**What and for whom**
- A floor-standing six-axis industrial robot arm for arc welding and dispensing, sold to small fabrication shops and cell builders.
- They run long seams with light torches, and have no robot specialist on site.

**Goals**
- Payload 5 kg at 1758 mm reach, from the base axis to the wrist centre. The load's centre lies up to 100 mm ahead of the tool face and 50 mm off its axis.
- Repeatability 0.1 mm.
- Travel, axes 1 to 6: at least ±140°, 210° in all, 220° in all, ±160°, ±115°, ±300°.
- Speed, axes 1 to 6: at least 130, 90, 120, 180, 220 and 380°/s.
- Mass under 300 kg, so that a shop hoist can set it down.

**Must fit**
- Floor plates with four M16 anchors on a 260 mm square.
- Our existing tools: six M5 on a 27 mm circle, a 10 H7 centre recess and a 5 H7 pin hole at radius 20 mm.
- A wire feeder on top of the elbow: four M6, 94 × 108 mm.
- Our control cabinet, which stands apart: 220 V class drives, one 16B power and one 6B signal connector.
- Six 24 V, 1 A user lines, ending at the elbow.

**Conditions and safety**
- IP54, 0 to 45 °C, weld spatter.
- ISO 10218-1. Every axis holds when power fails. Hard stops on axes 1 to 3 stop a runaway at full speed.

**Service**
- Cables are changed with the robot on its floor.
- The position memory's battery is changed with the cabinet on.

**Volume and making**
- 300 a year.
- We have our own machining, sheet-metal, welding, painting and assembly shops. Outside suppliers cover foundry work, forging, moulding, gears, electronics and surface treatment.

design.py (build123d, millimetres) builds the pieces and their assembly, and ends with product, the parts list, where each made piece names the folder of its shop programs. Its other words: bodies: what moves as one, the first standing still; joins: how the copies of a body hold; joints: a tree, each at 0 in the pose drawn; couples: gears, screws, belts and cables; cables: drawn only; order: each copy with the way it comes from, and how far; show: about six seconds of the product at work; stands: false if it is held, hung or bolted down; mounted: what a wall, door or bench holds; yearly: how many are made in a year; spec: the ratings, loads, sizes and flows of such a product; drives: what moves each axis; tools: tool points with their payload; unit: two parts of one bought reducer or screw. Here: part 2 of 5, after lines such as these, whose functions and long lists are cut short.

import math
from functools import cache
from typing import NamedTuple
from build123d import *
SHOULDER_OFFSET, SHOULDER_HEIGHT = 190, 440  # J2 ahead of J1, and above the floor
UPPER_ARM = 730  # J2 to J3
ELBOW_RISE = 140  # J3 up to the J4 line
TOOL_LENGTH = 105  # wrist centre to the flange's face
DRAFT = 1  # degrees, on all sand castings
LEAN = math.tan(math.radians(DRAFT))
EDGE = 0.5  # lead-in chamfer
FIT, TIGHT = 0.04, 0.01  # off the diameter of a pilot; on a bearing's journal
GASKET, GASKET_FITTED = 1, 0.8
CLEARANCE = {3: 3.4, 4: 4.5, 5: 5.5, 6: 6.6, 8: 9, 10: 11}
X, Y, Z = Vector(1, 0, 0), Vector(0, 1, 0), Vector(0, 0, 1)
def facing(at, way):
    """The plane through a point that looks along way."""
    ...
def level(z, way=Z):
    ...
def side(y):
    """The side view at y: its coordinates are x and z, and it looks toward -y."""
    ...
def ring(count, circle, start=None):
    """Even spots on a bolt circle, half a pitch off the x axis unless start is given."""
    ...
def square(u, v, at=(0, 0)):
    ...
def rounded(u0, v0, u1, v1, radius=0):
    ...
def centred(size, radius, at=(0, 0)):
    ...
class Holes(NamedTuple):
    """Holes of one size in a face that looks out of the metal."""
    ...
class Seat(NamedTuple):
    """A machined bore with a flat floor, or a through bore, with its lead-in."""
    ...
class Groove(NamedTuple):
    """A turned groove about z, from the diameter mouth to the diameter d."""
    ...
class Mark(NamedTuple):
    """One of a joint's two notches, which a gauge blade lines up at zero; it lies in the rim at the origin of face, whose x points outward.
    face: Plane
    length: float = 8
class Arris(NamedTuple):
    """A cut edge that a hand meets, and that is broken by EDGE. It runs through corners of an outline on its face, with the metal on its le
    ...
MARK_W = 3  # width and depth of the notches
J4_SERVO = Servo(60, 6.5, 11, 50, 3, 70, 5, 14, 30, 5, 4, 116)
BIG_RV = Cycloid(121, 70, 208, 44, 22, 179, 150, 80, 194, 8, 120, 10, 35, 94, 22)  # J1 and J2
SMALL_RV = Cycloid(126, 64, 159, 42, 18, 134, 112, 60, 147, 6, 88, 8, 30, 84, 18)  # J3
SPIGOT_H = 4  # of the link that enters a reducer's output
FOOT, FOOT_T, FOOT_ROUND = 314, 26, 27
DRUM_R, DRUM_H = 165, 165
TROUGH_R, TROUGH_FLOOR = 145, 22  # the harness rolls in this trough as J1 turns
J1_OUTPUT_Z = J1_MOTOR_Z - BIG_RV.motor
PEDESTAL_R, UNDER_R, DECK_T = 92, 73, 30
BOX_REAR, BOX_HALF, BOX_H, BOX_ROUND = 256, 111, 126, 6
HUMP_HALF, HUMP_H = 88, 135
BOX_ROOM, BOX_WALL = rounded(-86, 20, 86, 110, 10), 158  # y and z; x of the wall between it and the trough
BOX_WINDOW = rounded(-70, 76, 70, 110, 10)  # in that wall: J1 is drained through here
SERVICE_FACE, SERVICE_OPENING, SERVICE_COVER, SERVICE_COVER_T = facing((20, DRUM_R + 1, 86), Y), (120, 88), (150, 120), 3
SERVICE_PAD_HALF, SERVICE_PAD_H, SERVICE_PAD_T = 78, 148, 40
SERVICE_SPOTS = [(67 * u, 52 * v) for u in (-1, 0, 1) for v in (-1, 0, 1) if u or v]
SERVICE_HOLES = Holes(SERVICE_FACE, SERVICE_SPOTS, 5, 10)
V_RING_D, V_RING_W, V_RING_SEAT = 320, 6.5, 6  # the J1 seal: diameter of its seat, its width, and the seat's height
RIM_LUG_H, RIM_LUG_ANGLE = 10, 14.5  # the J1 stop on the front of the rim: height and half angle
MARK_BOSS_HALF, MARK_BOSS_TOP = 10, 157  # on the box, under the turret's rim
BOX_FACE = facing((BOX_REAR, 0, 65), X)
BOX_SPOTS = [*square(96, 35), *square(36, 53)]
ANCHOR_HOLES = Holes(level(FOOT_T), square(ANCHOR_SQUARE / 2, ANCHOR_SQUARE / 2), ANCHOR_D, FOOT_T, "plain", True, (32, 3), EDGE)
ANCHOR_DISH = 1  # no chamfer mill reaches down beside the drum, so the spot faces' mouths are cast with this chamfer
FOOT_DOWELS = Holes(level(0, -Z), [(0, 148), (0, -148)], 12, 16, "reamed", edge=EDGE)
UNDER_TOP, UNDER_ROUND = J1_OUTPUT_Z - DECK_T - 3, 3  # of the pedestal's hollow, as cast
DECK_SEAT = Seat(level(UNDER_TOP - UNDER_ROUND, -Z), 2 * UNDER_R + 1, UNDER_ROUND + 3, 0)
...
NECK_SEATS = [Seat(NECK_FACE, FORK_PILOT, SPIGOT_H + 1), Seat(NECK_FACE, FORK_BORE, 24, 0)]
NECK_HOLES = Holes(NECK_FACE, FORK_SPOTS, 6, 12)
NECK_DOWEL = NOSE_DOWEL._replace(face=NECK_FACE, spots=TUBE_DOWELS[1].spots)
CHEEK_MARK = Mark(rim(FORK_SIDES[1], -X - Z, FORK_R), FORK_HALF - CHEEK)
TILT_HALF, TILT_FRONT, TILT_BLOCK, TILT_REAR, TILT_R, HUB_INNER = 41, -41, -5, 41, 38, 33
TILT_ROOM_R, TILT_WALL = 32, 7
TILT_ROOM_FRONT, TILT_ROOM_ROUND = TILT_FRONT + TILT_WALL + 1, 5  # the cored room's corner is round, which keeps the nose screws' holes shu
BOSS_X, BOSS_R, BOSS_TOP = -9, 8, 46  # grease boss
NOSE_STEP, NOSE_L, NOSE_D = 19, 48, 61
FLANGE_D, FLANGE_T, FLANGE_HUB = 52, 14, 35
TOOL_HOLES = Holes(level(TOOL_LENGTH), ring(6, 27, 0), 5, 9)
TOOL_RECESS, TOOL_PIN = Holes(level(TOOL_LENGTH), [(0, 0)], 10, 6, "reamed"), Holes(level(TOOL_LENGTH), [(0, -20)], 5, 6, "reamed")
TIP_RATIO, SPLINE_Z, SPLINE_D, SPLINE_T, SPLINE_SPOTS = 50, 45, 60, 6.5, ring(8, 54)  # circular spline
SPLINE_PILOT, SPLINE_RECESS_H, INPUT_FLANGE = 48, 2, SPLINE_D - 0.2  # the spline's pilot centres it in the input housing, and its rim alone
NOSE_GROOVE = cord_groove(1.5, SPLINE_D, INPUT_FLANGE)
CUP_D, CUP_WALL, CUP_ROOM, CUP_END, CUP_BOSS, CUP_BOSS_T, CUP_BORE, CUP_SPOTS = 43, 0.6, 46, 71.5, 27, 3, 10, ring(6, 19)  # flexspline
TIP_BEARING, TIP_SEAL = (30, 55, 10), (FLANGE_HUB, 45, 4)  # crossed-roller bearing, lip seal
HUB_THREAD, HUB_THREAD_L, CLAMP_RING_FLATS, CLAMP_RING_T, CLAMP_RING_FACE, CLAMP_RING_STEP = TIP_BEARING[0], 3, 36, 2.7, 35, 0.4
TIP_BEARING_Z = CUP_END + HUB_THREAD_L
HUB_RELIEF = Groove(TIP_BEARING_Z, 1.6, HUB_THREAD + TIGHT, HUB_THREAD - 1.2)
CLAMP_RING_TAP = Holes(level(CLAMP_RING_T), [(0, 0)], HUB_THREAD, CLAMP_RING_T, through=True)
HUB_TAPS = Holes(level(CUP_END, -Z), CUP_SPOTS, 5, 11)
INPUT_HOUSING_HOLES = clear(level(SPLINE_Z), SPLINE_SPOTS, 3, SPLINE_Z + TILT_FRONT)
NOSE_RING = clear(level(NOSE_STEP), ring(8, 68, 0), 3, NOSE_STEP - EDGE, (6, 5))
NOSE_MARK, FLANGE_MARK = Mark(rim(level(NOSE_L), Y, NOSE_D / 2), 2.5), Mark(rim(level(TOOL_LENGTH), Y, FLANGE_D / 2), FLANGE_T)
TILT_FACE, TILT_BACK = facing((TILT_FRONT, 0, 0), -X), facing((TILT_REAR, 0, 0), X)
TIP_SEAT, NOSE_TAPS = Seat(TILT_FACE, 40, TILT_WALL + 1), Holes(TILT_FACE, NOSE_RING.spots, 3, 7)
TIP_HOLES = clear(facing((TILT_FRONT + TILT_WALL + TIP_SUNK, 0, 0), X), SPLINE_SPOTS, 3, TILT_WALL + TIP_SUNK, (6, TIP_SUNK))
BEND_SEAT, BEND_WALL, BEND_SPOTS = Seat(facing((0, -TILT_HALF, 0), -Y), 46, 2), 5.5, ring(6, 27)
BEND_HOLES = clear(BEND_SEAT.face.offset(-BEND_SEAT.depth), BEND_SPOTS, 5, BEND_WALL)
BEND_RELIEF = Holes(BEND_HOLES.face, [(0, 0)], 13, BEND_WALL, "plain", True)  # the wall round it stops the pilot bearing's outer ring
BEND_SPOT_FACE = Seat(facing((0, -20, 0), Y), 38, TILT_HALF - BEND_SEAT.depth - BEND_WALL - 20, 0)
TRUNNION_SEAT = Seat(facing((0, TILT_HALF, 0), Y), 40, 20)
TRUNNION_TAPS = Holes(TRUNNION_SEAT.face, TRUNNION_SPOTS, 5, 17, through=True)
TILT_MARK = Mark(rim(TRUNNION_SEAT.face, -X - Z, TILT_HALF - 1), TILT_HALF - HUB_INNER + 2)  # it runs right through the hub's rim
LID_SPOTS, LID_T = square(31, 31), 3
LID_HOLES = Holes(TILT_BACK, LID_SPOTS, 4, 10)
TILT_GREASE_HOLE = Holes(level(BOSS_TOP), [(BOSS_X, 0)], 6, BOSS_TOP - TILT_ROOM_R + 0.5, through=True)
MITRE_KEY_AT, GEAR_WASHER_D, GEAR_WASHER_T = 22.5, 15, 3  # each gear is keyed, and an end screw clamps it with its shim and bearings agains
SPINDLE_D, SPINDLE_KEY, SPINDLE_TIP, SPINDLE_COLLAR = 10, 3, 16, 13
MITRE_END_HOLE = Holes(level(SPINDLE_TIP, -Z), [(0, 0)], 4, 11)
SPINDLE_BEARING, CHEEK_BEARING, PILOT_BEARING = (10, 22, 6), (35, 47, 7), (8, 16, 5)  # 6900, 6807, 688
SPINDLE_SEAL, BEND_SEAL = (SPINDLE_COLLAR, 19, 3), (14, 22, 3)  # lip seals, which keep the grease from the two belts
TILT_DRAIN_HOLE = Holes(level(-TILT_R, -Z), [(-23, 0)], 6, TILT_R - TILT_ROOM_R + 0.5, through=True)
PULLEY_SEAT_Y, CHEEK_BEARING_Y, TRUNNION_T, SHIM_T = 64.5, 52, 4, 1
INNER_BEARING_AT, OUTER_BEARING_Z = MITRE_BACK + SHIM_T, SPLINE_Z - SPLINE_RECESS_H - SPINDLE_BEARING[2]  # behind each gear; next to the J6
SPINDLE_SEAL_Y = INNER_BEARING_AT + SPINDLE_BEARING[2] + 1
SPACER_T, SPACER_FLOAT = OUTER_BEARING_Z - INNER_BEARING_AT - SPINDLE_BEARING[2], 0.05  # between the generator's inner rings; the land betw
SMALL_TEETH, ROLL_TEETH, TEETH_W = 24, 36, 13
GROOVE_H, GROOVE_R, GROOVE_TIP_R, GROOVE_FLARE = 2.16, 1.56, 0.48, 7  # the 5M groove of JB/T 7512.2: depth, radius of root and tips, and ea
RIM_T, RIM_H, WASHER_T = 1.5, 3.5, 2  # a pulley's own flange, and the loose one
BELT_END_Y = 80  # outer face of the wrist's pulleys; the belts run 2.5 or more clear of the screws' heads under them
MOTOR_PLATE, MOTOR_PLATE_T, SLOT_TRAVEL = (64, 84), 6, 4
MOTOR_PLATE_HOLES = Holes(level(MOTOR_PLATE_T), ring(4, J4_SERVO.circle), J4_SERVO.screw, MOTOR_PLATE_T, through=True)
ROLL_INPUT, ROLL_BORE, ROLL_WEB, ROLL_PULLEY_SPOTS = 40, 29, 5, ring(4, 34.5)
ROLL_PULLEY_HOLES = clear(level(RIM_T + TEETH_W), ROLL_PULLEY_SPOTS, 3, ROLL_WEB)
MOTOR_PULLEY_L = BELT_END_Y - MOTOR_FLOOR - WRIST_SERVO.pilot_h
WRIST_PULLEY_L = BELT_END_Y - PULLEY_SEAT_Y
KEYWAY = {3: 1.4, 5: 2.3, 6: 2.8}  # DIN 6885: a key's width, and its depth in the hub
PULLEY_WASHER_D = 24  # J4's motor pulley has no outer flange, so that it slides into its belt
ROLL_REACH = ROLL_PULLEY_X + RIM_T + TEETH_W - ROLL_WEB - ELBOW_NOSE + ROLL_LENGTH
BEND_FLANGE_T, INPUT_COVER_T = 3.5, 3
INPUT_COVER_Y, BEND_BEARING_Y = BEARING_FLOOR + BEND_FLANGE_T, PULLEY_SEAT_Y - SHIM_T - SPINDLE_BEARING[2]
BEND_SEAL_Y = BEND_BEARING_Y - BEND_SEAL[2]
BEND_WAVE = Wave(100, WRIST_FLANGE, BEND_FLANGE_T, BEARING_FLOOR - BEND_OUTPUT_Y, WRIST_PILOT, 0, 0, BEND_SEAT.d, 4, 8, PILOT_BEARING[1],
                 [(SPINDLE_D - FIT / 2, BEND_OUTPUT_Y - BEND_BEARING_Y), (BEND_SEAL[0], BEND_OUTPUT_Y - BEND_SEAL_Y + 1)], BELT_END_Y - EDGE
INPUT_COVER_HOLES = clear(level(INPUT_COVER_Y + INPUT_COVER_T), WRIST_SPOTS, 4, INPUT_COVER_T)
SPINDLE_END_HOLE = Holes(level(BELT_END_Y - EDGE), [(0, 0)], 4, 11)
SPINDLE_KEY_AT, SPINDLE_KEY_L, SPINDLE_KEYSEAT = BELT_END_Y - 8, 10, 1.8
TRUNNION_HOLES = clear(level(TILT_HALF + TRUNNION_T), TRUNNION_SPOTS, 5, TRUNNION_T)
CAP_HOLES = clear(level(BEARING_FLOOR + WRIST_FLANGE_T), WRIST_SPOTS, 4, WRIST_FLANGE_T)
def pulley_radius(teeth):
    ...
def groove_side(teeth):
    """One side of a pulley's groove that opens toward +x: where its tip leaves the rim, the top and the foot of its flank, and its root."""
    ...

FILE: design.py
# ---------------------------------------------------------------- features
def corners(points):
    """A closed outline of (u, v) or (u, v, radius) as legs: (start, end, None) straight, (start, end, (middle, radius)) round, radius positive to the left."""
    turns = []
    for k, point in enumerate(points):
        here, radius = Vector(*point[:2]), point[2] if len(point) > 2 else 0
        back, on = ((Vector(*points[j % len(points)][:2]) - here).normalized() for j in (k - 1, k + 1))
        half = math.radians(back.get_angle(on)) / 2
        run = radius / math.tan(half) if radius else 0
        middle = here + (back + on).normalized() * (radius / math.sin(half) - radius) if radius else here
        turns.append((here + back * run, here + on * run, (middle, math.copysign(radius, on.cross(back).Z)) if radius else None))
    legs = []
    for turn, following in zip(turns, turns[1:] + turns[:1]):
        legs += [leg for leg in (turn, (turn[1], following[0], None)) if (leg[1] - leg[0]).length > 1e-6]
    return legs


def outline(points, plane=Plane.XY):
    """A sketch of a polygon with rounded corners."""
    with BuildSketch(plane) as sketch:
        with BuildLine():
            for start, end, arc in corners(points):
                ThreePointArc(start, arc[0], end) if arc else Line(start, end)
        make_face()
    return sketch.sketch


def prism(points, plane, height, taper=0, mode=Mode.ADD):
    """Extrudes an outline; it narrows by taper degrees away from its plane."""
    face = outline(points, plane).face()
    way = plane.z_dir * math.copysign(1, height)
    extrude(face if face.normal_at().dot(way) > 0 else -face, abs(height), taper=taper, mode=mode)


def turned(profile, plane=Plane.XY, mode=Mode.ADD):
    """Revolves an outline of (radius, z) about the plane's normal."""
    revolve(outline(profile, Plane(plane.origin, plane.x_dir, -plane.y_dir)), Axis(plane.origin, plane.z_dir), mode=mode)


def post(plane, radius, height, taper=0, mode=Mode.ADD):
    turned([(0, 0), (radius, 0), (radius - abs(height) * math.tan(math.radians(taper)), height), (0, height)], plane, mode)


def sector(plane, inner, outer, height, start, span, taper=0):
    """Adds part of a ring on a plane, from the angle start on; it narrows by taper degrees."""
    less = height * math.tan(math.radians(taper))
    out = plane.x_dir.rotate(Axis((0, 0, 0), plane.z_dir), start)
    profile = outline([(inner, 0), (outer, 0), (outer - less, height), (inner + less, height)], Plane(plane.origin, out, out.cross(plane.z_dir)))
    revolve(profile, Axis(plane.origin, plane.z_dir), span)


def stepped(start, *steps, inside=False, edge=EDGE):
    """The (radius, z) line of a shaft or bore from z = start through steps of (diameter, to z), with its outer corners chamfered."""
    line, into = [], 1 if inside else -1
    for k, (d, end) in enumerate(steps):
        for z, way, j in ((start, 1, k - 1), (end, -1, k + 1)):
            drop = (steps[j][0] - d) / 2 * into if 0 <= j < len(steps) else edge
            c = drop if drop < 1.3 * edge else edge
            line += [(d / 2 + into * c, z), (d / 2, z + way * c)][::way] if c > 0.1 else [(d / 2, z)]
        start = end
    return [p for p, before in zip(line, [None, *line]) if p != before]


def section(outside, inside=None):
    """Closes the lines of an outside and a bore into the outline that is revolved."""
    return [*outside, *(inside or [(0, outside[0][1]), (0, outside[-1][1])])[::-1]]


def bore(seat):
    r, c = seat.d / 2, seat.edge
    mouth = [(r + c, 0), (r, -c)] if c else [(r, 0)]
    turned([(0, 0), *mouth, (r, -seat.depth), (0, -seat.depth)], seat.face, Mode.SUBTRACT)


def spigot(face, d):
    turned([(0, 0), ((d - FIT) / 2, 0), ((d - FIT) / 2, SPIGOT_H - EDGE), ((d - FIT) / 2 - EDGE, SPIGOT_H), (0, SPIGOT_H)], face)


def notch(mark):
    prism(rounded(-MARK_W, -MARK_W / 2, 2 * MARK_W, MARK_W / 2, MARK_W / 2), mark.face, -mark.length, mode=Mode.SUBTRACT)


def break_along(face, legs):
    wedge = [(1.5 * EDGE, EDGE / 2), (-EDGE / 2, EDGE / 2), (-EDGE / 2, -1.5 * EDGE)]
    with BuildPart() as chip:
        for leg in legs:
            sweep(outline(wedge, Plane(leg @ 0, face.z_dir.cross(leg % 0), leg % 0)), leg)
    add(chip.part, mode=Mode.SUBTRACT)


def break_edge(arris):
    break_along(arris.face, [arris.face * (Edge.make_three_point_arc(start, arc[0], end) if arc else Edge.make_line(start, end)) for start, end, arc in arris.legs])


def recess(groove):
    turned(rounded(min(groove.mouth, groove.d) / 2, groove.start, max(groove.mouth, groove.d) / 2, groove.start + groove.width), mode=Mode.SUBTRACT)


def drill(*patterns):
    """Cuts hole patterns; a blind hole ends in the drill's point."""
    for holes in patterns:
        r, c, (wide, deep) = holes.d / 2, holes.edge, holes.counterbore or (0, 0)
        if wide:
            line = [(0, 0), (wide / 2, 0), (wide / 2, -deep), (r + c, -deep)]
        else:
            line = [(0, c), (r + 2 * c, c)]
        line += [*[(r, -deep - c)] * (c > 0), (r, -holes.depth)]
        if holes.drill_depth > holes.depth:
            line += [(holes.drill / 2, -holes.depth), (holes.drill / 2, -holes.drill_depth)]
        line.append((0, -holes.drill_depth - (0 if holes.through else 0.3 * holes.drill)))
        with BuildPart() as hole:
            turned(line)
        add([hole.part.moved(place) for place in holes.seats()], mode=Mode.SUBTRACT)


# ---------------------------------------------------------------- the castings' outer bodies and cored rooms
@cache
def base_skin():
    with BuildPart() as skin:
        prism(rounded(-FOOT / 2, -FOOT / 2, FOOT / 2, FOOT / 2, FOOT_ROUND), Plane.XY, FOOT_T, DRAFT)
        post(Plane.XY, DRUM_R, DRUM_H, DRAFT)
        for half, height in ((BOX_HALF, BOX_H), (HUMP_HALF, HUMP_H)):
            top = half - height * LEAN
            prism([(-half, 0), (half, 0), (top, height, BOX_ROUND), (-top, height, BOX_ROUND)], Plane.YZ, BOX_REAR)
        prism(rounded(TROUGH_R, -MARK_BOSS_HALF, DISC_R, MARK_BOSS_HALF), level(HUMP_H), MARK_BOSS_TOP - HUMP_H, DRAFT)
        x, top = SERVICE_FACE.origin.X, SERVICE_PAD_HALF - SERVICE_PAD_H * LEAN
        prism([(x - SERVICE_PAD_HALF, 0), (x + SERVICE_PAD_HALF, 0), (x + top, SERVICE_PAD_H), (x - top, SERVICE_PAD_H)], side(SERVICE_FACE.origin.Y), SERVICE_PAD_T)
    return skin.part


@cache
def box_room():
    """The connector box, and its window into the trough."""
    with BuildPart() as room:
        prism(BOX_WINDOW, Plane.YZ.offset(PEDESTAL_R), BOX_WALL - PEDESTAL_R)
        post(Plane.XY, TROUGH_R, DRUM_H, mode=Mode.SUBTRACT)
        prism(BOX_ROOM, Plane.YZ.offset(BOX_WALL), BOX_REAR - BOX_WALL)
    return room.part


@cache
def service_room():
    """The opening in the drum's side."""
    with BuildPart() as room:
        prism(centred(SERVICE_OPENING, 12), SERVICE_FACE, PEDESTAL_R - DRUM_R)
        post(Plane.XY, TROUGH_R, DRUM_H, mode=Mode.SUBTRACT)
    return room.part


def anchor_dishes():
    r = ANCHOR_HOLES.counterbore[0] / 2
    with BuildPart() as dishes:
        for seat in ANCHOR_HOLES.seats():
            turned([(0, -ANCHOR_DISH), (r, -ANCHOR_DISH), (r + ANCHOR_DISH, 0), (0, 0)], Plane(seat))
    return dishes.part


def weep_channel(x):
    return rounded(x - CHANNEL_W / 2, -WEEP_AT - CHANNEL_W / 2, x + CHANNEL_W / 2, DRUM_R + CHANNEL_W, CHANNEL_W / 2)


def trough_room():
    """The trough round the pedestal, and the room over it."""
    return [(0, DRUM_H), (0, J1_OUTPUT_Z), (PEDESTAL_R, J1_OUTPUT_Z), (PEDESTAL_R, TROUGH_FLOOR, 8), (TROUGH_R, TROUGH_FLOOR, 8), (TROUGH_R, DRUM_H)]


def under_room():
    """The hollow of the pedestal, from which the J1 output screws are driven."""
    return [(0, 0), (UNDER_R + 2, 0), (UNDER_R + 1, UNDER_TOP, UNDER_ROUND), (0, UNDER_TOP)]


def shoulder_front(radius, slope, floor):
    """From the slope's foot at z = floor round the front of the shoulder, as corners of an outline in x and z."""
    knee = (-SHOULDER_OFFSET - radius, SHOULDER_HEIGHT - radius * math.tan(math.radians(slope / 2)), radius)
    foot = (knee[0] + (knee[1] - floor) * math.tan(math.radians(slope)), floor)
    return [foot, knee, (knee[0], SHOULDER_HEIGHT + radius, radius)]


@cache
def turret_skin():
    crown, back = SHOULDER_HEIGHT + SHOULDER_R, SHOULDER_R - SHOULDER_OFFSET
    sunk, toe, foot = DISC_TOP - 12, DAIS_R + DAIS_FILLET, DISC_TOP - DAIS_R * LEAN - 1
    disc_flank = [(DISC_R, DISC_Z), (DISC_R, DISC_TOP + 1)]
    dais_flank = [(toe, DISC_Z), (toe, foot), (DAIS_R, foot + DAIS_FILLET + 2, 2 * DAIS_FILLET), (DAIS_R, DAIS_TOP + 1)]
    with BuildPart() as skin:
        for radius, rear, top, flank in ((DISC_R, DISC_R + 10, DISC_TOP, disc_flank), (toe, DAIS_REAR, DAIS_TOP, dais_flank)):
            with BuildPart(mode=Mode.ADD):
                for way in (1, -1):
                    prism(rounded(-radius - 10, DISC_Z - 10, rear, top), side(0), way * (radius + 1), DRAFT)
                turned([(0, DISC_Z), *flank, (0, top + 1)], mode=Mode.INTERSECT)
        post(level(J1_OUTPUT_Z + BIG_RV.seat), COLLAR_R, DISC_Z - J1_OUTPUT_Z - BIG_RV.seat)
        # the shoulder, and the hood round the J2 motor
        prism([*shoulder_front(SHOULDER_R, FAR_SLOPE, sunk), (back, crown, SHOULDER_R), (back, sunk)], side(0), -SHOULDER_FAR, DRAFT)
        inner = shoulder_front(SHOULDER_R - HOOD_T, NEAR_SLOPE, DAIS_TOP)
        tip = [(-SHOULDER_OFFSET, crown), (-SHOULDER_OFFSET, crown - HOOD_T)]
        prism([*shoulder_front(SHOULDER_R, NEAR_SLOPE, sunk), *tip, *inner[::-1], (back, DAIS_TOP), (back, sunk)], side(0), HOOD_NEAR, DRAFT)
        with BuildSketch(level(SHOULDER_HEIGHT + SHOULDER_R / 2)):
            corner = (-SHOULDER_OFFSET - HOOD_ROUND, HOOD_ROUND - HOOD_NEAR - 1)
            with Locations(corner):
                Rectangle(HOOD_ROUND + 1, HOOD_ROUND + 1, align=(Align.MIN, Align.MAX))
                Circle(HOOD_ROUND, mode=Mode.SUBTRACT)
        extrude(amount=SHOULDER_R, mode=Mode.SUBTRACT)
        prism(LUG, side(0), -LUG_Y, DRAFT)
        post(CLAMP_FACE, CLAMP_BOSS_R, -2 * CLAMP_BOSS_H, -CLAMP_BOSS_TAPER)
        pad = rounded(-SHOULDER_OFFSET - CROWN_PAD_R, 0, CROWN_PAD_R - SHOULDER_OFFSET, CROWN_PAD_Y + CROWN_PAD_R, CROWN_PAD_R)
        prism([(*pad[0][:2], 0), (*pad[1][:2], 0), *pad[2:]], level(crown - HOOD_T / 2), HOOD_T / 2 + CROWN_PAD_H)
        post(J2_SEATS["motor"].face, MOTOR_SEAT_D / 2, ARM_NEAR - BIG_RV.motor, -DRAFT)
    return skin.part


@cache
def turret_well():
    with BuildPart() as well:
        post(level(DISC_TOP), WELL_R, DAIS_TOP - DISC_TOP + 16)
        prism(rounded(0, -WELL_MOUTH, DAIS_REAR + 3, WELL_MOUTH), level(DISC_TOP), DAIS_TOP - DISC_TOP + 16)
        with BuildPart(mode=Mode.ADD):
            turned([(0, DISC_TOP), (DAIS_ROOM_R, DISC_TOP, 8), (DAIS_ROOM_R, DAIS_ROOM_TOP, 8), (0, DAIS_ROOM_TOP)])
            prism(rounded(-DAIS_R, -DAIS_R, DAIS_REAR - 20, DAIS_R), level(DISC_TOP), DAIS_TOP - DISC_TOP, mode=Mode.INTERSECT)
        prism(FOOT_ROOM, side(FOOT_ROOM_HALF), 2 * FOOT_ROOM_HALF)
        prism(SHOULDER_ROOM, side(SHOULDER_ROOM_Y[1]), SHOULDER_ROOM_Y[1] - SHOULDER_ROOM_Y[0])
    return well.part


def arm_half_width(z):
    (z0, w0), (z1, w1) = next(pair for pair in zip(ARM_WAIST, ARM_WAIST[1:]) if z <= pair[1][0])
    return w0 + (w1 - w0) * (z - z0) / (z1 - z0)


def arm_outline(y):
    """The arm seen along its joints, narrowed by the draft at y."""
    less = abs(y - ARM_PARTING) * LEAN
    with BuildSketch(side(y)) as sketch:
        with BuildLine():
            for way in (1, -1):
                Spline([(way * (w - less), z) for z, w in ARM_WAIST], tangents=((0, 1), (0, 1)))
            for z, r, way in ((0, LOW_HUB_R - less, -1), (UPPER_ARM, TOP_HUB_R - less, 1)):
                ThreePointArc((-r, z), (0, z + way * r), (r, z))
        make_face()
    return sketch.sketch


@cache
def arm_skin():
    with BuildPart() as skin:
        loft([arm_outline(y).face() for y in (ARM_NEAR - 4, ARM_PARTING, ARM_FAR + 4)], ruled=True)
        flank = [(y, z, *r) for z, y, *r in [*ARM_INNER, *ARM_OUTER[::-1]]]
        prism(flank, Plane.YZ.offset(-100), 200, mode=Mode.INTERSECT)
        for z in WINDOWS:
            w, h = ARM_COVER
            prism(rounded(-w / 2 - 1, z - h / 2 - 1, w / 2 + 1, z + h / 2 + 1, 9), side(ARM_FAR), ARM_FAR - PAD_Y, ARM_PAD_DRAFT)
        root = ARM_PARTING + 1
        for z, inner, outer, start, span, y in HUB_RIBS:
            sector(facing((0, root, z), -Y), inner, outer, root - y, start, span, 2)
        for holes in ZERO_HOLES:
            post(Plane(holes.seats()[0]), ZERO_BOSS_R, holes.face.origin.Y - root, -2)
    return skin.part


def flank_edges(hub):
    """The two curved edges of the flat face that runs out of a hub, with the metal on their left."""
    flat = arm_skin().faces().sort_by(lambda face: face.distance_to(hub.origin))[0]
    edges = [edge for edge in flat.outer_wire().edges() if (edge @ 0).X * (edge @ 1).X > 0 and edge.length > TOP_HUB_R]
    return [edge if hub.z_dir.cross(edge % 0.5).X * edge.center().X < 0 else edge.reversed() for edge in edges]


@cache
def arm_room():
    rows = [(ARM_ROOM[0], ARM_NEAR, 166), (204, ARM_NEAR, ARM_FAR), (300, ARM_NEAR, ARM_FAR), (400, 91, ARM_FAR), (500, 98, ARM_FAR), (610, ARM_PARTING, ARM_FAR), (ARM_ROOM[1], ARM_PARTING, 182)]
    with BuildPart() as room:
        sections = []
        for z, near, far in rows:
            half = arm_half_width(z) - ARM_WALL
            sections.append(outline(rounded(-half, near + ARM_WALL, half, far - ARM_WALL, 8), level(z)).face())
        loft(sections, ruled=True)
        for z in WINDOWS:
            w, h = WINDOW
            prism(rounded(-w / 2, z - h / 2, w / 2, z + h / 2, 14), side(PAD_Y), 2 * ARM_WALL)
        post(ARM_EARTH_HOLE.face, EARTH_BOSS_R, -2 * EARTH_BOSS_H, mode=Mode.SUBTRACT)
    return room.part


def bay_as_cast():
    """The bay's outline, with its slope carried on past the top."""
    foot, top = (Vector(*point[:2]) for point in BAY[1:3])
    beyond = foot + (top - foot) * 1.2
    return [*BAY[:2], (beyond.X, beyond.Y), (ELBOW_FRONT, beyond.Y)]


def pad_outlines():
    """The four pads on top of the elbow; the front one keeps the casting's draft."""
    (x0, y0, _), _, (x1, y1, _), _ = FRONT_PAD
    front = [(x0, 0), (x0 - y0 * LEAN, y0), (x1 + y0 * LEAN, y0), (x1, TOP_NEAR), (x1, y1, PAD_ROUND), (x0 + y1 * LEAN, y1)]
    return [front, *(centred((PAD, PAD), PAD_ROUND, at) for at in TOP_PADS)]


def top_arrises():
    """Round the pads, and along the elbow's top."""
    (_, near), far = TOP_PADS[2], BAY_END - BAY_ROUND
    slope = math.hypot(ELBOW_REAR - BAY[1][0], ELBOW_TOP - BAY[1][1]) / (ELBOW_TOP - BAY[1][1]) * LEAN
    runs = [[(ELBOW_FRONT + y * LEAN, y) for y in (far, FRONT_PAD[2][1] + 4)], [(ELBOW_REAR - y * slope, y) for y in (near, far)]]
    return [*(Arris(level(PAD_TOP), pad, True) for pad in pad_outlines()), *(Arris(level(ELBOW_TOP), run) for run in runs)]


@cache
def elbow_skin():
    with BuildPart() as skin:
        for end in (BARREL_NEAR, BARREL_FAR):
            post(facing((0, 0, 0), Y), BARREL_R, end, DRAFT)
        for end in (WEB_NEAR, WEB_FAR):
            prism(WEB, side(0), -end, DRAFT)
        prism(BAY_LUG, side(0), -BAY_LUG_Y, DRAFT)
        # the wiring bay: its top is milled flat
        with BuildPart(mode=Mode.ADD):
            prism(bay_as_cast(), side(0), -BAY_END, DRAFT)
            prism([(0, 0), (BAY_END, 0), (BAY_END, ELBOW_TOP, BAY_ROUND), (0, ELBOW_TOP)], Plane.YZ.offset(ELBOW_REAR), -150, mode=Mode.INTERSECT)
        prism([(ELBOW_FRONT, 0), (ELBOW_FRONT - TOP_NEAR * LEAN, TOP_NEAR), (ELBOW_REAR, TOP_NEAR), (ELBOW_REAR, 0)], level(ELBOW_RISE), ELBOW_TOP - ELBOW_RISE)
        # the roll housing and the belt case
        turned([(0, 0), (ROLL_R - 2, 0), (ROLL_R, -2), (ROLL_R, ELBOW_NOSE - ELBOW_REAR), (0, ELBOW_NOSE - ELBOW_REAR)], NOSE_FACE)
        prism(CASE, side(0), -CASE_END, DRAFT)
        for pad, foot in zip(pad_outlines(), (ELBOW_RISE, *[ELBOW_TOP] * len(TOP_PADS))):
            prism(pad, level(foot), PAD_TOP - foot)
    return skin.part


@cache
def elbow_room():
    """The roll housing's bore, the wiring bay and the belt case."""
    front = ELBOW_NOSE + NOSE_WALL + 1
    with BuildPart() as room:
        with BuildPart(mode=Mode.ADD):
            prism(BAY_ROOM, side(0), BAY_WALL - BAY_END)
            inner = BAY_END - BAY_WALL
            prism([(0, 0), (inner, 0), (inner, ELBOW_TOP - BAY_WALL, BAY_ROOM_ROUND), (0, ELBOW_TOP - BAY_WALL)], Plane.YZ, -150, mode=Mode.INTERSECT)
        post(facing((front, 0, ELBOW_RISE), X), ROLL_ROOM_R, ELBOW_REAR - front)
        prism(CASE_ROOM, side(0), -CASE_END - BAY_WALL)
    return room.part


def j3_pocket():
    """The J3 motor's pocket, as (radius, depth from the barrel's near face)."""
    depth = ARM_PARTING - SMALL_RV.motor - BARREL_NEAR
    return [(0, 0), (J3_POCKET_R, 0), (J3_POCKET_R - 1, depth - 3), (J3_POCKET_R - 5, depth - 3), (J3_POCKET_R - 5, depth), (0, depth)]


def ribs(z0, z1, r0, r1):
    """Four ribs along z that reach out to r0 at z0 and r1 at z1; their flanks have draft toward y."""
    for across in (False, True):
        sections = []
        for z, r in ((z0, r0), (z1, r1)):
            u, v = (r, RIB_W / 2) if across else (RIB_W / 2, r)
            less = v * LEAN * (2 if across else 1)
            sections.append(outline([(u, 0), (u - less, v), (less - u, v), (-u, 0), (less - u, -v), (u - less, -v)], level(z)).face())
        loft(sections, ruled=True)


@cache
def sleeve_skin():
    with BuildPart() as skin:
        r = COLLAR_D / 2
        turned([(0, EDGE), (r - EDGE, EDGE), (r, 2 * EDGE), (r, BELL_L - EDGE), (r - EDGE, BELL_L), (SLEEVE_R, BELL_L + 1, 2),
                (SLEEVE_R, SLEEVE_RIBS_END - 1, 2), (r - EDGE, SLEEVE_RIBS_END), (r, SLEEVE_RIBS_END + EDGE), (r, SLEEVE_L - EDGE), (r - EDGE, SLEEVE_L), (0, SLEEVE_L)])
        ribs(BELL_L - 1, SLEEVE_RIBS_END + 1, RIB_R, RIB_R)
    return skin.part


@cache
def tube_skin():
    with BuildPart() as skin:
        r = COLLAR_D / 2
        turned([(0, 0), (r - EDGE, 0), (r, EDGE), (r, TUBE_FLANGE_T - EDGE), (r - EDGE, TUBE_FLANGE_T), (TUBE_R, TUBE_FLANGE_T + 1.5), (NECK_R, TUBE_L), (0, TUBE_L)])
        ribs(TUBE_FLANGE_T - 1, TUBE_L, RIB_R, TUBE_RIB_END)
    return skin.part


def stadium(radius):
    return rounded(-radius, -radius, FORK_L + radius, radius, radius)


@cache
def fork_skin():
    with BuildPart() as neck:
        post(Plane.XY, NECK_R, FORK_REAR - FORK_L)
        ribs(0, FORK_REAR - FORK_L, TUBE_RIB_END, FORK_R - 1)
    with BuildPart() as skin:
        prism(stadium(FORK_R), side(FORK_HALF), 2 * FORK_HALF)
        add(neck.part.moved(facing(NECK_FACE.origin, -X).location))
        # the notch in which the tilt housing swings
        for way in (1, -1):
            mouth = rounded(-FORK_R - 1, -CHEEK - FORK_R * LEAN, NOTCH_TOP, CHEEK + FORK_R * LEAN)
            loft([outline(rounded(-FORK_R - 1, -CHEEK, NOTCH_RIDGE, CHEEK)).face(), outline(mouth, Plane.XY.offset(way * FORK_R)).face()], ruled=True, mode=Mode.SUBTRACT)
    return skin.part


def belt_pocket(start):
    """The outline of a cheek's pocket behind x = start."""
    return [(start, -POCKET_R, 6), (FORK_L + POCKET_R, -POCKET_R, POCKET_R), (FORK_L + POCKET_R, POCKET_R, POCKET_R), (start, POCKET_R, 6)]


@cache
def fork_room():
    """The room of the two wrist motors."""
    with BuildPart() as room:
        prism(belt_pocket(MOTOR_OPENING[0][0]), side(LEDGE), 2 * LEDGE)
        prism(MOTOR_OPENING, side(FORK_HALF), 2 * FORK_HALF)
    return room.part


def dome(inset):
    """The side cover's dome, or its hollow, as (radius, z)."""
    r, top = DOME_R - inset, DOME_H - inset
    return [(0, 0), (r, 0), (r - 2 * top * LEAN, top, DOME_ROUND - inset), (0, top)]


def oval(profile, mode=Mode.ADD):
    """Carries a (radius, z) profile round the fork's outline."""
    with BuildPart() as body:
        for x, way in ((0, 1), (FORK_L, -1)):
            revolve(outline(profile, Plane((x, 0, 0), way * Y, way * X)), Axis((x, 0, 0), Z), 180)
        prism([*profile[1:-1], *((-r, *rest) for r, *rest in profile[-2:0:-1])], Plane.YZ, FORK_L)
    add(body.part, mode=mode)


@cache
def cover_skin():
    with BuildPart() as skin:
        prism(stadium(FORK_R), Plane.XY, COVER_T, 3)
        oval(dome(0))
    return skin.part


@cache
def tilt_skin():
    with BuildPart() as skin:
        post(TILT_FACE, TILT_R, TILT_FRONT - TILT_BLOCK - 2)
        lean = 2 * TILT_HALF * LEAN
        prism([(TILT_BLOCK - lean, 0), (TILT_BLOCK, -TILT_HALF), (TILT_REAR, -TILT_HALF), (TILT_REAR, TILT_HALF), (TILT_BLOCK, TILT_HALF)], side(TILT_HALF), 2 * TILT_HALF)
        for way in (1, -1):
            turned([(0, HUB_INNER - 4), (TILT_HALF - 1, HUB_INNER), (TILT_HALF - 1, TILT_HALF), (0, TILT_HALF)], facing((0, 0, 0), way * Y))
        post(facing((BOSS_X, 0, TILT_ROOM_R), Z), BOSS_R, BOSS_TOP - TILT_ROOM_R, 3)
    return skin.part


# ---------------------------------------------------------------- made pieces: castings
def machine(features):
    for feature in features:
        {Seat: bore, Holes: drill, Mark: notch, Groove: recess, Arris: break_edge}[type(feature)](feature)

def make_base():
    with BuildPart() as base:
        add(base_skin())
        turned(trough_room(), mode=Mode.SUBTRACT)
        add(box_room(), mode=Mode.SUBTRACT)
        add(service_room(), mode=Mode.SUBTRACT)
        prism(BOX_SEAT, BOX_SEAT_FACE, GLAND_SUNK, mode=Mode.SUBTRACT)
        turned(under_room(), mode=Mode.SUBTRACT)
        turned(rounded(V_RING_D / 2, DRUM_H - V_RING_SEAT, DRUM_R, DRUM_H), mode=Mode.SUBTRACT)
        sector(level(DRUM_H), TROUGH_R, V_RING_D / 2, RIM_LUG_H, 180 - RIM_LUG_ANGLE, 2 * RIM_LUG_ANGLE)
        spigot(level(J1_OUTPUT_Z), BIG_RV.recess)
        for x in (WEEP_AT, -WEEP_AT):
            prism(weep_channel(x), Plane.XY, CHANNEL_H, mode=Mode.SUBTRACT)
        machine([DECK_SEAT, DECK_HOLES, DRAIN_SUMP, DRAIN_WAY, DRAIN_HOLE, ANCHOR_HOLES, FOOT_DOWELS, WEEP_HOLES, BASE_MARK])
        machine([BOX_HOLES, BOX_SLEEVE_HOLES, BOX_EAR_HOLES, BASE_EARTH_HOLE, SERVICE_HOLES, BOX_ARRIS, SERVICE_ARRIS, *FOOT_ARRISES])
        add(anchor_dishes(), mode=Mode.SUBTRACT)
    return base.part


def make_turret():
    with BuildPart() as turret:
        add(turret_skin())
        add(turret_well(), mode=Mode.SUBTRACT)
        turned(rounded(J1_STOP_R - STOP_GROOVE_W / 2, DISC_Z, J1_STOP_R + STOP_GROOVE_W / 2, DISC_Z + STOP_GROOVE_H), mode=Mode.SUBTRACT)
        machine([J1_MOTOR_SEAT, *(seat for name, seat in J1_SEATS.items() if name != "counterbore"), *J2_SEATS.values()])
        prism(DISC_SEAT, HARNESS_HOLES.face, GLAND_SUNK, mode=Mode.SUBTRACT)
        machine([STOP_SPOT, STOP_BORE, STOP_TAPS, *J2_STOP_HOLES, DISC_MARK, SHOULDER_MARK])
        machine([HARNESS_HOLES, DISC_EAR_HOLES, CLAMP_HOLE, TURRET_EARTH_HOLE, EYEBOLT_HOLES, *BRACKET_HOLES, J1_GREASE_HOLES, J2_GREASE_HOLE])
        machine([DISC_ARRIS, MOTOR_PAD_ARRIS, *EYEBOLT_ARRISES, *disc_arrises()])
    return turret.part


def make_upper_arm():
    with BuildPart() as arm:
        add(arm_skin())
        add(arm_room(), mode=Mode.SUBTRACT)
        for hub, rv in ((LOW_HUB, BIG_RV), (TOP_HUB, SMALL_RV)):
            spigot(hub, rv.recess)
            post(hub, HUB_RECESS_R, SPIGOT_H, -2, Mode.SUBTRACT)
        for cup in (LOW_CUP, TOP_CUP):
            bore(cup)
            floor = cup.face.origin.Y - cup.depth
            chamfer([edge for edge in arm.edges(Select.NEW) if min((edge @ t).Y for t in (0, 0.5, 1)) > floor + 1], EDGE)
        machine([*HUB_HOLES, *HUB_DRAINS, *ARM_COVER_HOLES, *ZERO_HOLES, ARM_EARTH_HOLE, ARM_CLAMP_HOLE, *HUB_ARRISES, *ARM_PAD_ARRISES])
        for hub in (LOW_HUB, TOP_HUB):
            break_along(hub, flank_edges(hub))
    return arm.part


def make_elbow_housing():
    with BuildPart() as elbow:
        add(elbow_skin())
        add(elbow_room(), mode=Mode.SUBTRACT)
        prism(rounded(CASE_END, ELBOW_RISE - CASE_HALF, CASE_STEP, ELBOW_RISE + CASE_HALF), Plane.YZ.offset(CASE_REAR), CASE_CAST, mode=Mode.SUBTRACT)
        turned(j3_pocket(), facing((0, BARREL_NEAR, 0), Y), Mode.SUBTRACT)
        machine([*J3_SEATS.values(), *J3_STOP_HOLES, BARREL_MARK, J3_GREASE_HOLE, BAY_GLAND_HOLE, PAD_HOLES])
        machine([NOSE_SEAT, NOSE_HOLES, NOSE_DOWEL, BRIDGE_TAPS, REAR_SEAT, REAR_HOLES, CASE_SEAT, CASE_HOLES, BELT_PORT])
        machine([*top_arrises(), TOP_NEAR_ARRIS, CASE_ARRIS, *CASE_STEP_ARRISES, *REAR_ARRISES])
    return elbow.part


def sleeve_bore():
    d, outer, width = ROLL_BEARING
    return stepped(EDGE, (ROLL_FLANGE, ROLL_FLANGE_T), (ROLL_BODY, ROLL_LENGTH + 4), (2 * SLEEVE_ROOM_R, ROLL_BEARING_Z - EDGE), (outer, SLEEVE_L), inside=True)


def make_forearm_sleeve():
    with BuildPart() as sleeve:
        add(sleeve_skin())
        turned(section(sleeve_bore()), mode=Mode.SUBTRACT)
        machine([SLEEVE_GROOVE, SLEEVE_HOLES, SLEEVE_DOWEL, SLEEVE_MARK])
    return sleeve.part


def tube_bore():
    return stepped(0, (TUBE_PILOT, SPIGOT_H + 2), (2 * TUBE_ROOM_R, TUBE_FLOOR), (FORK_BORE, TUBE_L + SPIGOT_H), inside=True)


def make_forearm_tube():
    with BuildPart() as tube:
        add(tube_skin())
        spigot(level(TUBE_L), FORK_PILOT)
        turned(section(tube_bore()), mode=Mode.SUBTRACT)
        drill(*TUBE_HOLES, *TUBE_DOWELS)
    return tube.part


def make_wrist_fork():
    with BuildPart() as fork:
        add(fork_skin())
        add(fork_room(), mode=Mode.SUBTRACT)
        for way in (1, -1):
            prism(stadium(POCKET_R), side(way * FORK_HALF), way * (FORK_HALF - BEARING_FLOOR), mode=Mode.SUBTRACT)
            prism(belt_pocket(FLOOR_STEP), side(way * FORK_HALF), way * (FORK_HALF - MOTOR_FLOOR), mode=Mode.SUBTRACT)
            machine([CHEEK_SEATS[way], CHEEK_HOLES[way], RIM_HOLES[way], LEDGE_HOLES[way]])
        machine([*NECK_SEATS, NECK_HOLES, NECK_DOWEL, CHEEK_MARK])
    return fork.part


def make_side_cover():
    with BuildPart() as cover:
        add(cover_skin())
        oval(dome(DOME_WALL), Mode.SUBTRACT)
        drill(COVER_HOLES)
    return cover.part


def make_tilt_housing():
    with BuildPart() as tilt:
        add(tilt_skin())
        turned(section([(TILT_ROOM_R, TILT_ROOM_FRONT, TILT_ROOM_ROUND), (TILT_ROOM_R, TILT_REAR)]), Plane.YZ, Mode.SUBTRACT)
        machine([TIP_SEAT, TIP_HOLES, NOSE_TAPS, BEND_SEAT, BEND_SPOT_FACE, BEND_HOLES, BEND_RELIEF, TRUNNION_SEAT, TRUNNION_TAPS, TILT_MARK])
        machine([LID_HOLES, TILT_GREASE_HOLE, TILT_DRAIN_HOLE])
    return tilt.part


# ---------------------------------------------------------------- made pieces: turned, as (outside, bore)
def roll_shaft_lines():
    d, _, width = ROLL_BEARING
    seat, flange = ROLL_BEARING_Z - ROLL_LENGTH, SHAFT_L - SHAFT_FLANGE_T
    outside = stepped(-SPIGOT_H, (ROLL_RECESS - FIT, 0), (d - 1, seat - 2), (d + TIGHT, seat + width), (ROLL_SEAL[0], flange), (COLLAR_D, SHAFT_L), (TUBE_PILOT - FIT, SHAFT_L + SPIGOT_H))
    inside = stepped(-SPIGOT_H, (GUIDE_D, SHAFT_FLOOR), (SHAFT_BORE, SHAFT_L + SPIGOT_H), inside=True)
    return outside, [(GUIDE_D / 2, -SPIGOT_H), *inside[2:]]  # the rear mouth stays square for the guide's barb


GUIDE_END, GUIDE_SEAT, GUIDE_BARB = ROLL_REACH + 21, GUIDE_D + 0.1, 0.35  # the barb springs out behind the shaft's spigot


def cable_guide_lines():
    tube, r, catch = (GUIDE_D - 1) / 2, GUIDE_SEAT / 2, -SPIGOT_H - 0.2
    barb = [(tube - EDGE, -GUIDE_END), (tube, EDGE - GUIDE_END), (tube, catch - 6), (r + GUIDE_BARB, catch - 1), (r + GUIDE_BARB, catch), (r, catch)]
    outside = [*barb, *stepped(0, (GUIDE_SEAT, SHAFT_FLOOR), (GUIDE_D + 6, SHAFT_FLOOR + 3))[2:]]
    return outside, stepped(-GUIDE_END, (GUIDE_BORE, SHAFT_FLOOR + 3), inside=True)


def stop_pin_lines():
    root = -SPIGOT_H - 2
    shank = [*stepped(-STOP_PIN_L, (STOP_PIN_D, root), edge=1)[:2], (STOP_PIN_D / 2, root), (STOP_PIN_D / 2 + 2, -SPIGOT_H)]
    return [*shank, *stepped(-SPIGOT_H, (STOP_PILOT - FIT, 0), (STOP_FLANGE, STOP_FLANGE_T))], None


def wrist_nose_lines():
    """Its screws draw its lip against the bearing, the spacer, the circular spline and the input housing."""
    _, outer, width = TIP_BEARING
    outside = stepped(EDGE, (2 * TILT_R, NOSE_STEP), (NOSE_D, NOSE_L))
    return outside, stepped(EDGE, (SPLINE_D, SPLINE_Z + SPLINE_T + EDGE + TILT_FRONT), (outer, TIP_BEARING_Z + width + TILT_FRONT), (TIP_SEAL[1], NOSE_L), inside=True)


def nose_spacer_lines():
    start = SPLINE_Z + SPLINE_T
    return stepped(start, (TIP_BEARING[1] - 0.1, TIP_BEARING_Z)), stepped(start, (CUP_ROOM, TIP_BEARING_Z), inside=True)


def tool_flange_lines():
    """Flange and J6 output shaft in one."""
    d, _, width = TIP_BEARING
    hub = [(CUP_BORE - FIT / 2, CUP_END), (HUB_THREAD - FIT, HUB_RELIEF.start + HUB_RELIEF.width / 2)]
    return stepped(CUP_END - CUP_BOSS_T, *hub, (d + TIGHT, TIP_BEARING_Z + width), (FLANGE_HUB, TOOL_LENGTH - FLANGE_T), (FLANGE_D, TOOL_LENGTH)), None


def input_housing_lines():
    start, (_, outer, width) = INNER_BEARING_AT, SPINDLE_BEARING
    outside = stepped(start, (TIP_SEAT.d - FIT, -TILT_FRONT), (INPUT_FLANGE, SPLINE_Z))
    seats = [(outer, start + width), (outer - 3, OUTER_BEARING_Z - SPACER_FLOAT), (outer, OUTER_BEARING_Z + width)]
    return outside, stepped(start, *seats, (SPLINE_PILOT, SPLINE_Z), inside=True, edge=0.3)


def input_cover_lines():
    _, outer, width = SPINDLE_BEARING
    top = PULLEY_SEAT_Y + EDGE
    outside = stepped(BEND_SEAL_Y, (BEND_WAVE.output, INPUT_COVER_Y), (WRIST_FLANGE, INPUT_COVER_Y + INPUT_COVER_T), (outer + 10, top))
    return outside, stepped(BEND_SEAL_Y, (outer, BEND_BEARING_Y + width + 0.1), (outer - 3, top), inside=True, edge=0.3)


def trunnion_lines():
    start, (_, outer, width), (_, seal, seal_w) = INNER_BEARING_AT, SPINDLE_BEARING, SPINDLE_SEAL
    outside = stepped(start, (TRUNNION_SEAT.d - FIT, TILT_HALF), (WRIST_PILOT - 2, TILT_HALF + TRUNNION_T), (CHEEK_BEARING[0] + 3, CHEEK_BEARING_Y), (CHEEK_BEARING[0] + TIGHT, PULLEY_SEAT_Y))
    return outside, stepped(start, (outer, start + width), (seal, SPINDLE_SEAL_Y + seal_w), (seal - 2, PULLEY_SEAT_Y - width - 0.2), (outer, PULLEY_SEAT_Y), inside=True)


def bearing_cap_lines():
    _, outer, width = CHEEK_BEARING
    start, top = CHEEK_BEARING_Y - 1, BEARING_FLOOR + WRIST_FLANGE_T
    outside = stepped(start, (WRIST_PILOT - FIT, BEARING_FLOOR), (WRIST_FLANGE, top), (outer + 8, top + 2))
    return outside, stepped(start, (outer, CHEEK_BEARING_Y + width + EDGE), (outer - 4, top + 2), inside=True)


def bevel_spindle_lines():
    width = SPINDLE_BEARING[2]
    return stepped(SPINDLE_TIP, (SPINDLE_D, INNER_BEARING_AT + width), (SPINDLE_COLLAR, PULLEY_SEAT_Y - width), (SPINDLE_D, BELT_END_Y - EDGE)), None


def shim_lines(thickness):
    return stepped(0, (SPINDLE_COLLAR, thickness), edge=0), stepped(0, (SPINDLE_D + 0.2, thickness), inside=True, edge=0)


def pulley_lines(length, hub, shaft):
    r = pulley_radius(SMALL_TEETH)
    outside = stepped(0, *hub, (round(2 * (r + RIM_H)), length - TEETH_W), (2 * r, length), edge=0.3)
    return outside, stepped(0, (shaft, length), inside=True, edge=0.3)


# length, steps of the hub, bore; the hub's nose bears on the shaft's shoulder alone
MOTOR_PULLEY = (MOTOR_PULLEY_L, [(J4_SERVO.shaft + 3.5, 1), (24, MOTOR_PULLEY_L - TEETH_W - RIM_T)], J4_SERVO.shaft)
WRIST_PULLEY = (WRIST_PULLEY_L, [(SPINDLE_COLLAR + 0.5, WRIST_PULLEY_L - TEETH_W - RIM_T)], SPINDLE_D)


def roll_pulley_lines():
    r, length = pulley_radius(ROLL_TEETH), RIM_T + TEETH_W
    outside = stepped(0, (round(2 * (r + RIM_H)), RIM_T), (2 * r, length), edge=0.3)
    return outside, stepped(0, (ROLL_INPUT, length - ROLL_WEB), (ROLL_BORE, length), inside=True, edge=0.3)


def keyway(shaft, key, start, length):
    prism(rounded(0, -key / 2, shaft / 2 + KEYWAY[key], key / 2), level(start), length, mode=Mode.SUBTRACT)


def pulley_teeth(teeth, top):
    """Cuts a pulley's grooves down from its top."""
    left = groove_side(teeth)
    right = [(x, -y) for x, y in left]
    with BuildSketch() as groove:
        with BuildLine():
            for (tip, head, foot, _), way in ((left, 1), (right, -1)):
                RadiusArc(tip, head, way * GROOVE_TIP_R)
                Line(head, foot)
            ThreePointArc(left[2], left[3], right[2])
            Polyline(left[0], *((x + GROOVE_H, y) for x, y in (left[0], right[0])), right[0])
        make_face()
    with BuildSketch(level(top)) as grooves:
        with PolarLocations(0, teeth):
            add(groove.sketch)
    extrude(grooves.sketch, -TEETH_W, dir=Z, mode=Mode.SUBTRACT)


def make_roll_shaft():
    with BuildPart() as shaft:
        turned(section(*roll_shaft_lines()))
        machine([*SHAFT_HOLES, SHAFT_DOWEL, SHAFT_MARK])
    return shaft.part


def make_cable_guide():
    with BuildPart() as guide:
        turned(section(*cable_guide_lines()))
    return guide.part


def make_wrist_nose():
    with BuildPart() as nose:
        turned(section(*wrist_nose_lines()))
        machine([NOSE_GROOVE, NOSE_RING, NOSE_MARK])
    return nose.part


def make_nose_spacer():
    with BuildPart() as spacer:
        turned(section(*nose_spacer_lines()))
    return spacer.part


def make_input_housing():
    with BuildPart() as housing:
        turned(section(*input_housing_lines()))
        drill(INPUT_HOUSING_HOLES)
    return housing.part


def make_input_cover():
    with BuildPart() as cover:
        turned(section(*input_cover_lines()))
        drill(INPUT_COVER_HOLES)
    return cover.part


def make_stop_pin():
    with BuildPart() as pin:
        turned(section(*stop_pin_lines()))
        prism(centred((STOP_FLATS, 2 * STOP_FLANGE), 0), level(-STOP_PIN_L), STOP_PIN_L + STOP_FLANGE_T, mode=Mode.INTERSECT)
        drill(STOP_PIN_HOLES)
    return pin.part


def make_tool_flange():
    with BuildPart() as flange:
        turned(section(*tool_flange_lines()))
        machine([HUB_RELIEF, HUB_TAPS, TOOL_HOLES, TOOL_RECESS, TOOL_PIN, FLANGE_MARK])
    return flange.part


def make_trunnion():
    with BuildPart() as trunnion:
        turned(section(*trunnion_lines()))
        drill(TRUNNION_HOLES)
    return trunnion.part


def make_bearing_cap():
    with BuildPart() as cap:
        turned(section(*bearing_cap_lines()))
        drill(CAP_HOLES)
    return cap.part


def key_outline(z, width, length):
    """A round-ended key along the shaft, seen from +x."""
    return rounded(-width / 2, z - length / 2, width / 2, z + length / 2, width / 2)


def keyseat(z):
    prism(key_outline(z, SPINDLE_KEY, SPINDLE_KEY_L), Plane.YZ.offset(SPINDLE_D / 2 - SPINDLE_KEYSEAT), SPINDLE_KEY, mode=Mode.SUBTRACT)


def make_bevel_spindle():
    with BuildPart() as spindle:
        turned(section(*bevel_spindle_lines()))
        keyseat(MITRE_KEY_AT)
        keyseat(SPINDLE_KEY_AT)
        drill(MITRE_END_HOLE, SPINDLE_END_HOLE)
    return spindle.part


def make_bevel_shim():
    with BuildPart() as shim:
        turned(section(*shim_lines(SHIM_T)))
    return shim.part


def make_bearing_spacer():
    with BuildPart() as spacer:
        turned(section(*shim_lines(SPACER_T)))
    return spacer.part


def make_motor_pulley():
    with BuildPart() as pulley:
        turned(section(*pulley_lines(*MOTOR_PULLEY)))
        pulley_teeth(SMALL_TEETH, MOTOR_PULLEY_L)
        keyway(J4_SERVO.shaft, J4_SERVO.key, 0, MOTOR_PULLEY_L)
    return pulley.part


def make_wrist_pulley():
    with BuildPart() as pulley:
        turned(section(*pulley_lines(*WRIST_PULLEY)))
        pulley_teeth(SMALL_TEETH, WRIST_PULLEY_L)
        keyway(SPINDLE_D, SPINDLE_KEY, 0, WRIST_PULLEY_L)
    return pulley.part


def make_roll_pulley():
    with BuildPart() as pulley:
        turned(section(*roll_pulley_lines()))
        pulley_teeth(ROLL_TEETH, RIM_T + TEETH_W)
        drill(ROLL_PULLEY_HOLES)
    return pulley.part


# ---------------------------------------------------------------- made pieces: cut from sheet
class Flat(NamedTuple):
    thickness: float
    edge: list
    openings: list = []  # outlines
    holes: list = []  # (diameter, spots)


def disc(d):
    return rounded(-d / 2, -d / 2, d / 2, d / 2, d / 2)


def eared(radius, ear, reach):
    """A round middle with an ear to either side along u."""
    slope = math.acos((radius - ear) / reach)
    u, v = radius / math.cos(slope), radius / math.sin(slope)
    return [(u, 0, ear), (0, v, radius), (-u, 0, ear), (0, -v, radius)]


LID_OUTLINE = centred((2 * TILT_HALF - 2, 2 * TILT_HALF - 2), 6)

SOCKET_CUTOUTS = [centred((SOCKET_CUTOUT_W, span - SOCKET_CUTOUT_LESS), 3, (y, 0)) for y, span in SOCKETS]
CONNECTOR_PLATE = Flat(PLATE_T, PLATE_OUTLINE, [*SOCKET_CUTOUTS, centred(HATCH_OPENING, 6, HATCH_AT)], [(CLEARANCE[5], BOX_SPOTS)])
BATTERY_HATCH = Flat(HATCH_T, centred(HATCH, 5), holes=[(CLEARANCE[4], square(*HATCH_SCREWS))])
HATCH_GASKET = BATTERY_HATCH._replace(thickness=GASKET, openings=[centred(HATCH_OPENING, 6)])
CABLE_BRIDGE = Flat(BRIDGE_T, disc(BRIDGE_D), holes=[(CLEARANCE[4], BRIDGE_SPOTS), (BRIDGE_BORE, [(0, 0)])])
CLAMP_RING = Flat(CLAMP_RING_T, [(*corner, 1) for corner in ring(6, CLAMP_RING_FLATS / math.cos(math.pi / 6))])
GEAR_WASHER = Flat(GEAR_WASHER_T, disc(GEAR_WASHER_D), holes=[(CLEARANCE[4], [(0, 0)])])
GLAND_FLANGE = Flat(GLAND_FLANGE_T, eared(GLAND_FLANGE_R, EAR_R, EAR_AT))
TROUGH_COVER = Flat(SERVICE_COVER_T, centred(SERVICE_COVER, 8), holes=[(CLEARANCE[5], SERVICE_SPOTS)])
TROUGH_GASKET = TROUGH_COVER._replace(thickness=GASKET, openings=[centred(SERVICE_OPENING, 12)])
ARM_COVER_FLAT = Flat(ARM_COVER_T, centred(ARM_COVER, 8), holes=[(CLEARANCE[5], ARM_COVER_SPOTS), (CONDUIT_HOLE_D, [ARM_GLAND_AT])])
REAR_COVER = Flat(REAR_COVER_T, disc(2 * ROLL_R), holes=[(CLEARANCE[4], REAR_SPOTS)])
TILT_LID = Flat(LID_T, LID_OUTLINE, holes=[(CLEARANCE[4], LID_SPOTS)])
MOTOR_PLATE_FLAT = Flat(MOTOR_PLATE_T, centred(MOTOR_PLATE, 6), [centred((CLEARANCE[4] + SLOT_TRAVEL, CLEARANCE[4]), CLEARANCE[4] / 2, at) for at in SLOT_SPOTS])
MOTOR_PLATE_SEAT = Seat(level(MOTOR_PLATE_T), J4_SERVO.pilot, MOTOR_PLATE_T, 0)
PULLEY_FLANGE = Flat(WASHER_T, disc(round(2 * (pulley_radius(SMALL_TEETH) + RIM_H))), holes=[(CLEARANCE[4], [(0, 0)])])
PULLEY_WASHER = PULLEY_FLANGE._replace(edge=disc(PULLEY_WASHER_D))
ROLL_PULLEY_FLANGE = Flat(WASHER_T, disc(round(2 * (pulley_radius(ROLL_TEETH) + RIM_H))), holes=[(ROLL_BORE, [(0, 0)]), (CLEARANCE[3], ROLL_PULLEY_SPOTS)])
BOX_GASKET = Flat(GASKET, PLATE_OUTLINE, [[(u, v - BOX_FACE.origin.Z, r) for u, v, r in BOX_ROOM]], [(CLEARANCE[5], BOX_SPOTS)])
ARM_GASKET = Flat(GASKET, centred(ARM_COVER, 8), [centred(WINDOW, 14)], [(CLEARANCE[5], ARM_COVER_SPOTS)])
REAR_GASKET = Flat(GASKET, disc(2 * ROLL_R), [disc(2 * ROLL_ROOM_R)], [(CLEARANCE[4], REAR_SPOTS)])
SIDE_GASKET = Flat(GASKET, stadium(FORK_R), [stadium(POCKET_R)], [(CLEARANCE[3], COVER_SPOTS)])
LID_GASKET = Flat(GASKET, LID_OUTLINE, [disc(2 * TILT_ROOM_R)], [(CLEARANCE[4], LID_SPOTS)])


def flat_piece(flat, *machined):
    with BuildPart() as piece:
        prism(flat.edge, Plane.XY, flat.thickness)
        for opening in flat.openings:
            prism(opening, Plane.XY, flat.thickness, mode=Mode.SUBTRACT)
        drill(*(Holes(level(flat.thickness), spots, d, flat.thickness, "plain", True) for d, spots in flat.holes))
        machine(machined)
    return piece.part


def make_connector_plate():
    return flat_piece(CONNECTOR_PLATE, SOCKET_HOLES, POST_HOLES, EARTH_HOLE, HATCH_HOLES)


def make_battery_hatch():
    return flat_piece(BATTERY_HATCH)


def make_hatch_gasket():
    return flat_piece(HATCH_GASKET)


def make_cable_bridge():
    return flat_piece(CABLE_BRIDGE, BRIDGE_CLAMP_HOLE)


def make_clamp_ring():
    with BuildPart() as nut:
        prism(CLAMP_RING.edge, Plane.XY, CLAMP_RING_T - CLAMP_RING_STEP)
        post(Plane.XY, CLAMP_RING_FACE / 2, CLAMP_RING_T)
        drill(CLAMP_RING_TAP)
    return nut.part


def make_gear_washer():
    return flat_piece(GEAR_WASHER)


def make_gland_flange():
    return flat_piece(GLAND_FLANGE, *GLAND_FLANGE_HOLES)


def make_trough_cover():
    return flat_piece(TROUGH_COVER)


def make_trough_gasket():
    return flat_piece(TROUGH_GASKET)


def make_pulley_washer():
    return flat_piece(PULLEY_WASHER)


def make_arm_cover():
    return flat_piece(ARM_COVER_FLAT)


def make_elbow_cover():
    return flat_piece(REAR_COVER, WRIST_GLAND_HOLE, REAR_GLAND_HOLE, WRIST_SOCKET_HOLES, USER_SOCKET_HOLE)


def make_tilt_lid():
    return flat_piece(TILT_LID)


def make_motor_plate():
    return flat_piece(MOTOR_PLATE_FLAT, MOTOR_PLATE_SEAT, MOTOR_PLATE_HOLES)


def make_pulley_flange():
    return flat_piece(PULLEY_FLANGE)


def make_roll_pulley_flange():
    return flat_piece(ROLL_PULLEY_FLANGE)


def make_box_gasket():
    return flat_piece(BOX_GASKET)


def make_arm_gasket():
    return flat_piece(ARM_GASKET)


def make_elbow_gasket():
    return flat_piece(REAR_GASKET)


def make_side_gasket():
    return flat_piece(SIDE_GASKET)


def make_lid_gasket():
    return flat_piece(LID_GASKET)


TRUNK_PLUG, PLUG_H = (0, -16), 7  # on the board
ENCODER_PLUGS = [(u, TRUNK_PLUG[1] + v) for v in (-12, 12) for u in (-18, 0, 18)]  # J1 to J6
CELL_PEGS = [(CELL_AT[0] + way * 23.2, CELL_AT[1] + way * 6) for way in (1, -1)]  # of the AA holder
BOARD = Flat(BOARD_T, centred(BOARD_SIZE, 0), holes=[(3.2, square(*BOARD_SCREWS)), (2.6, CELL_PEGS)])


def make_encoder_board():
    return flat_piece(BOARD)


# ---------------------------------------------------------------- bought parts: outer sizes and mounting faces
def solid_of(outside, inside=None):
    with BuildPart() as part:
        turned(section(outside, inside))
    return part.part


def hexagon(plane, flats, height, mode=Mode.ADD):
    prism(ring(6, flats / math.cos(math.pi / 6)), plane, height, mode=mode)
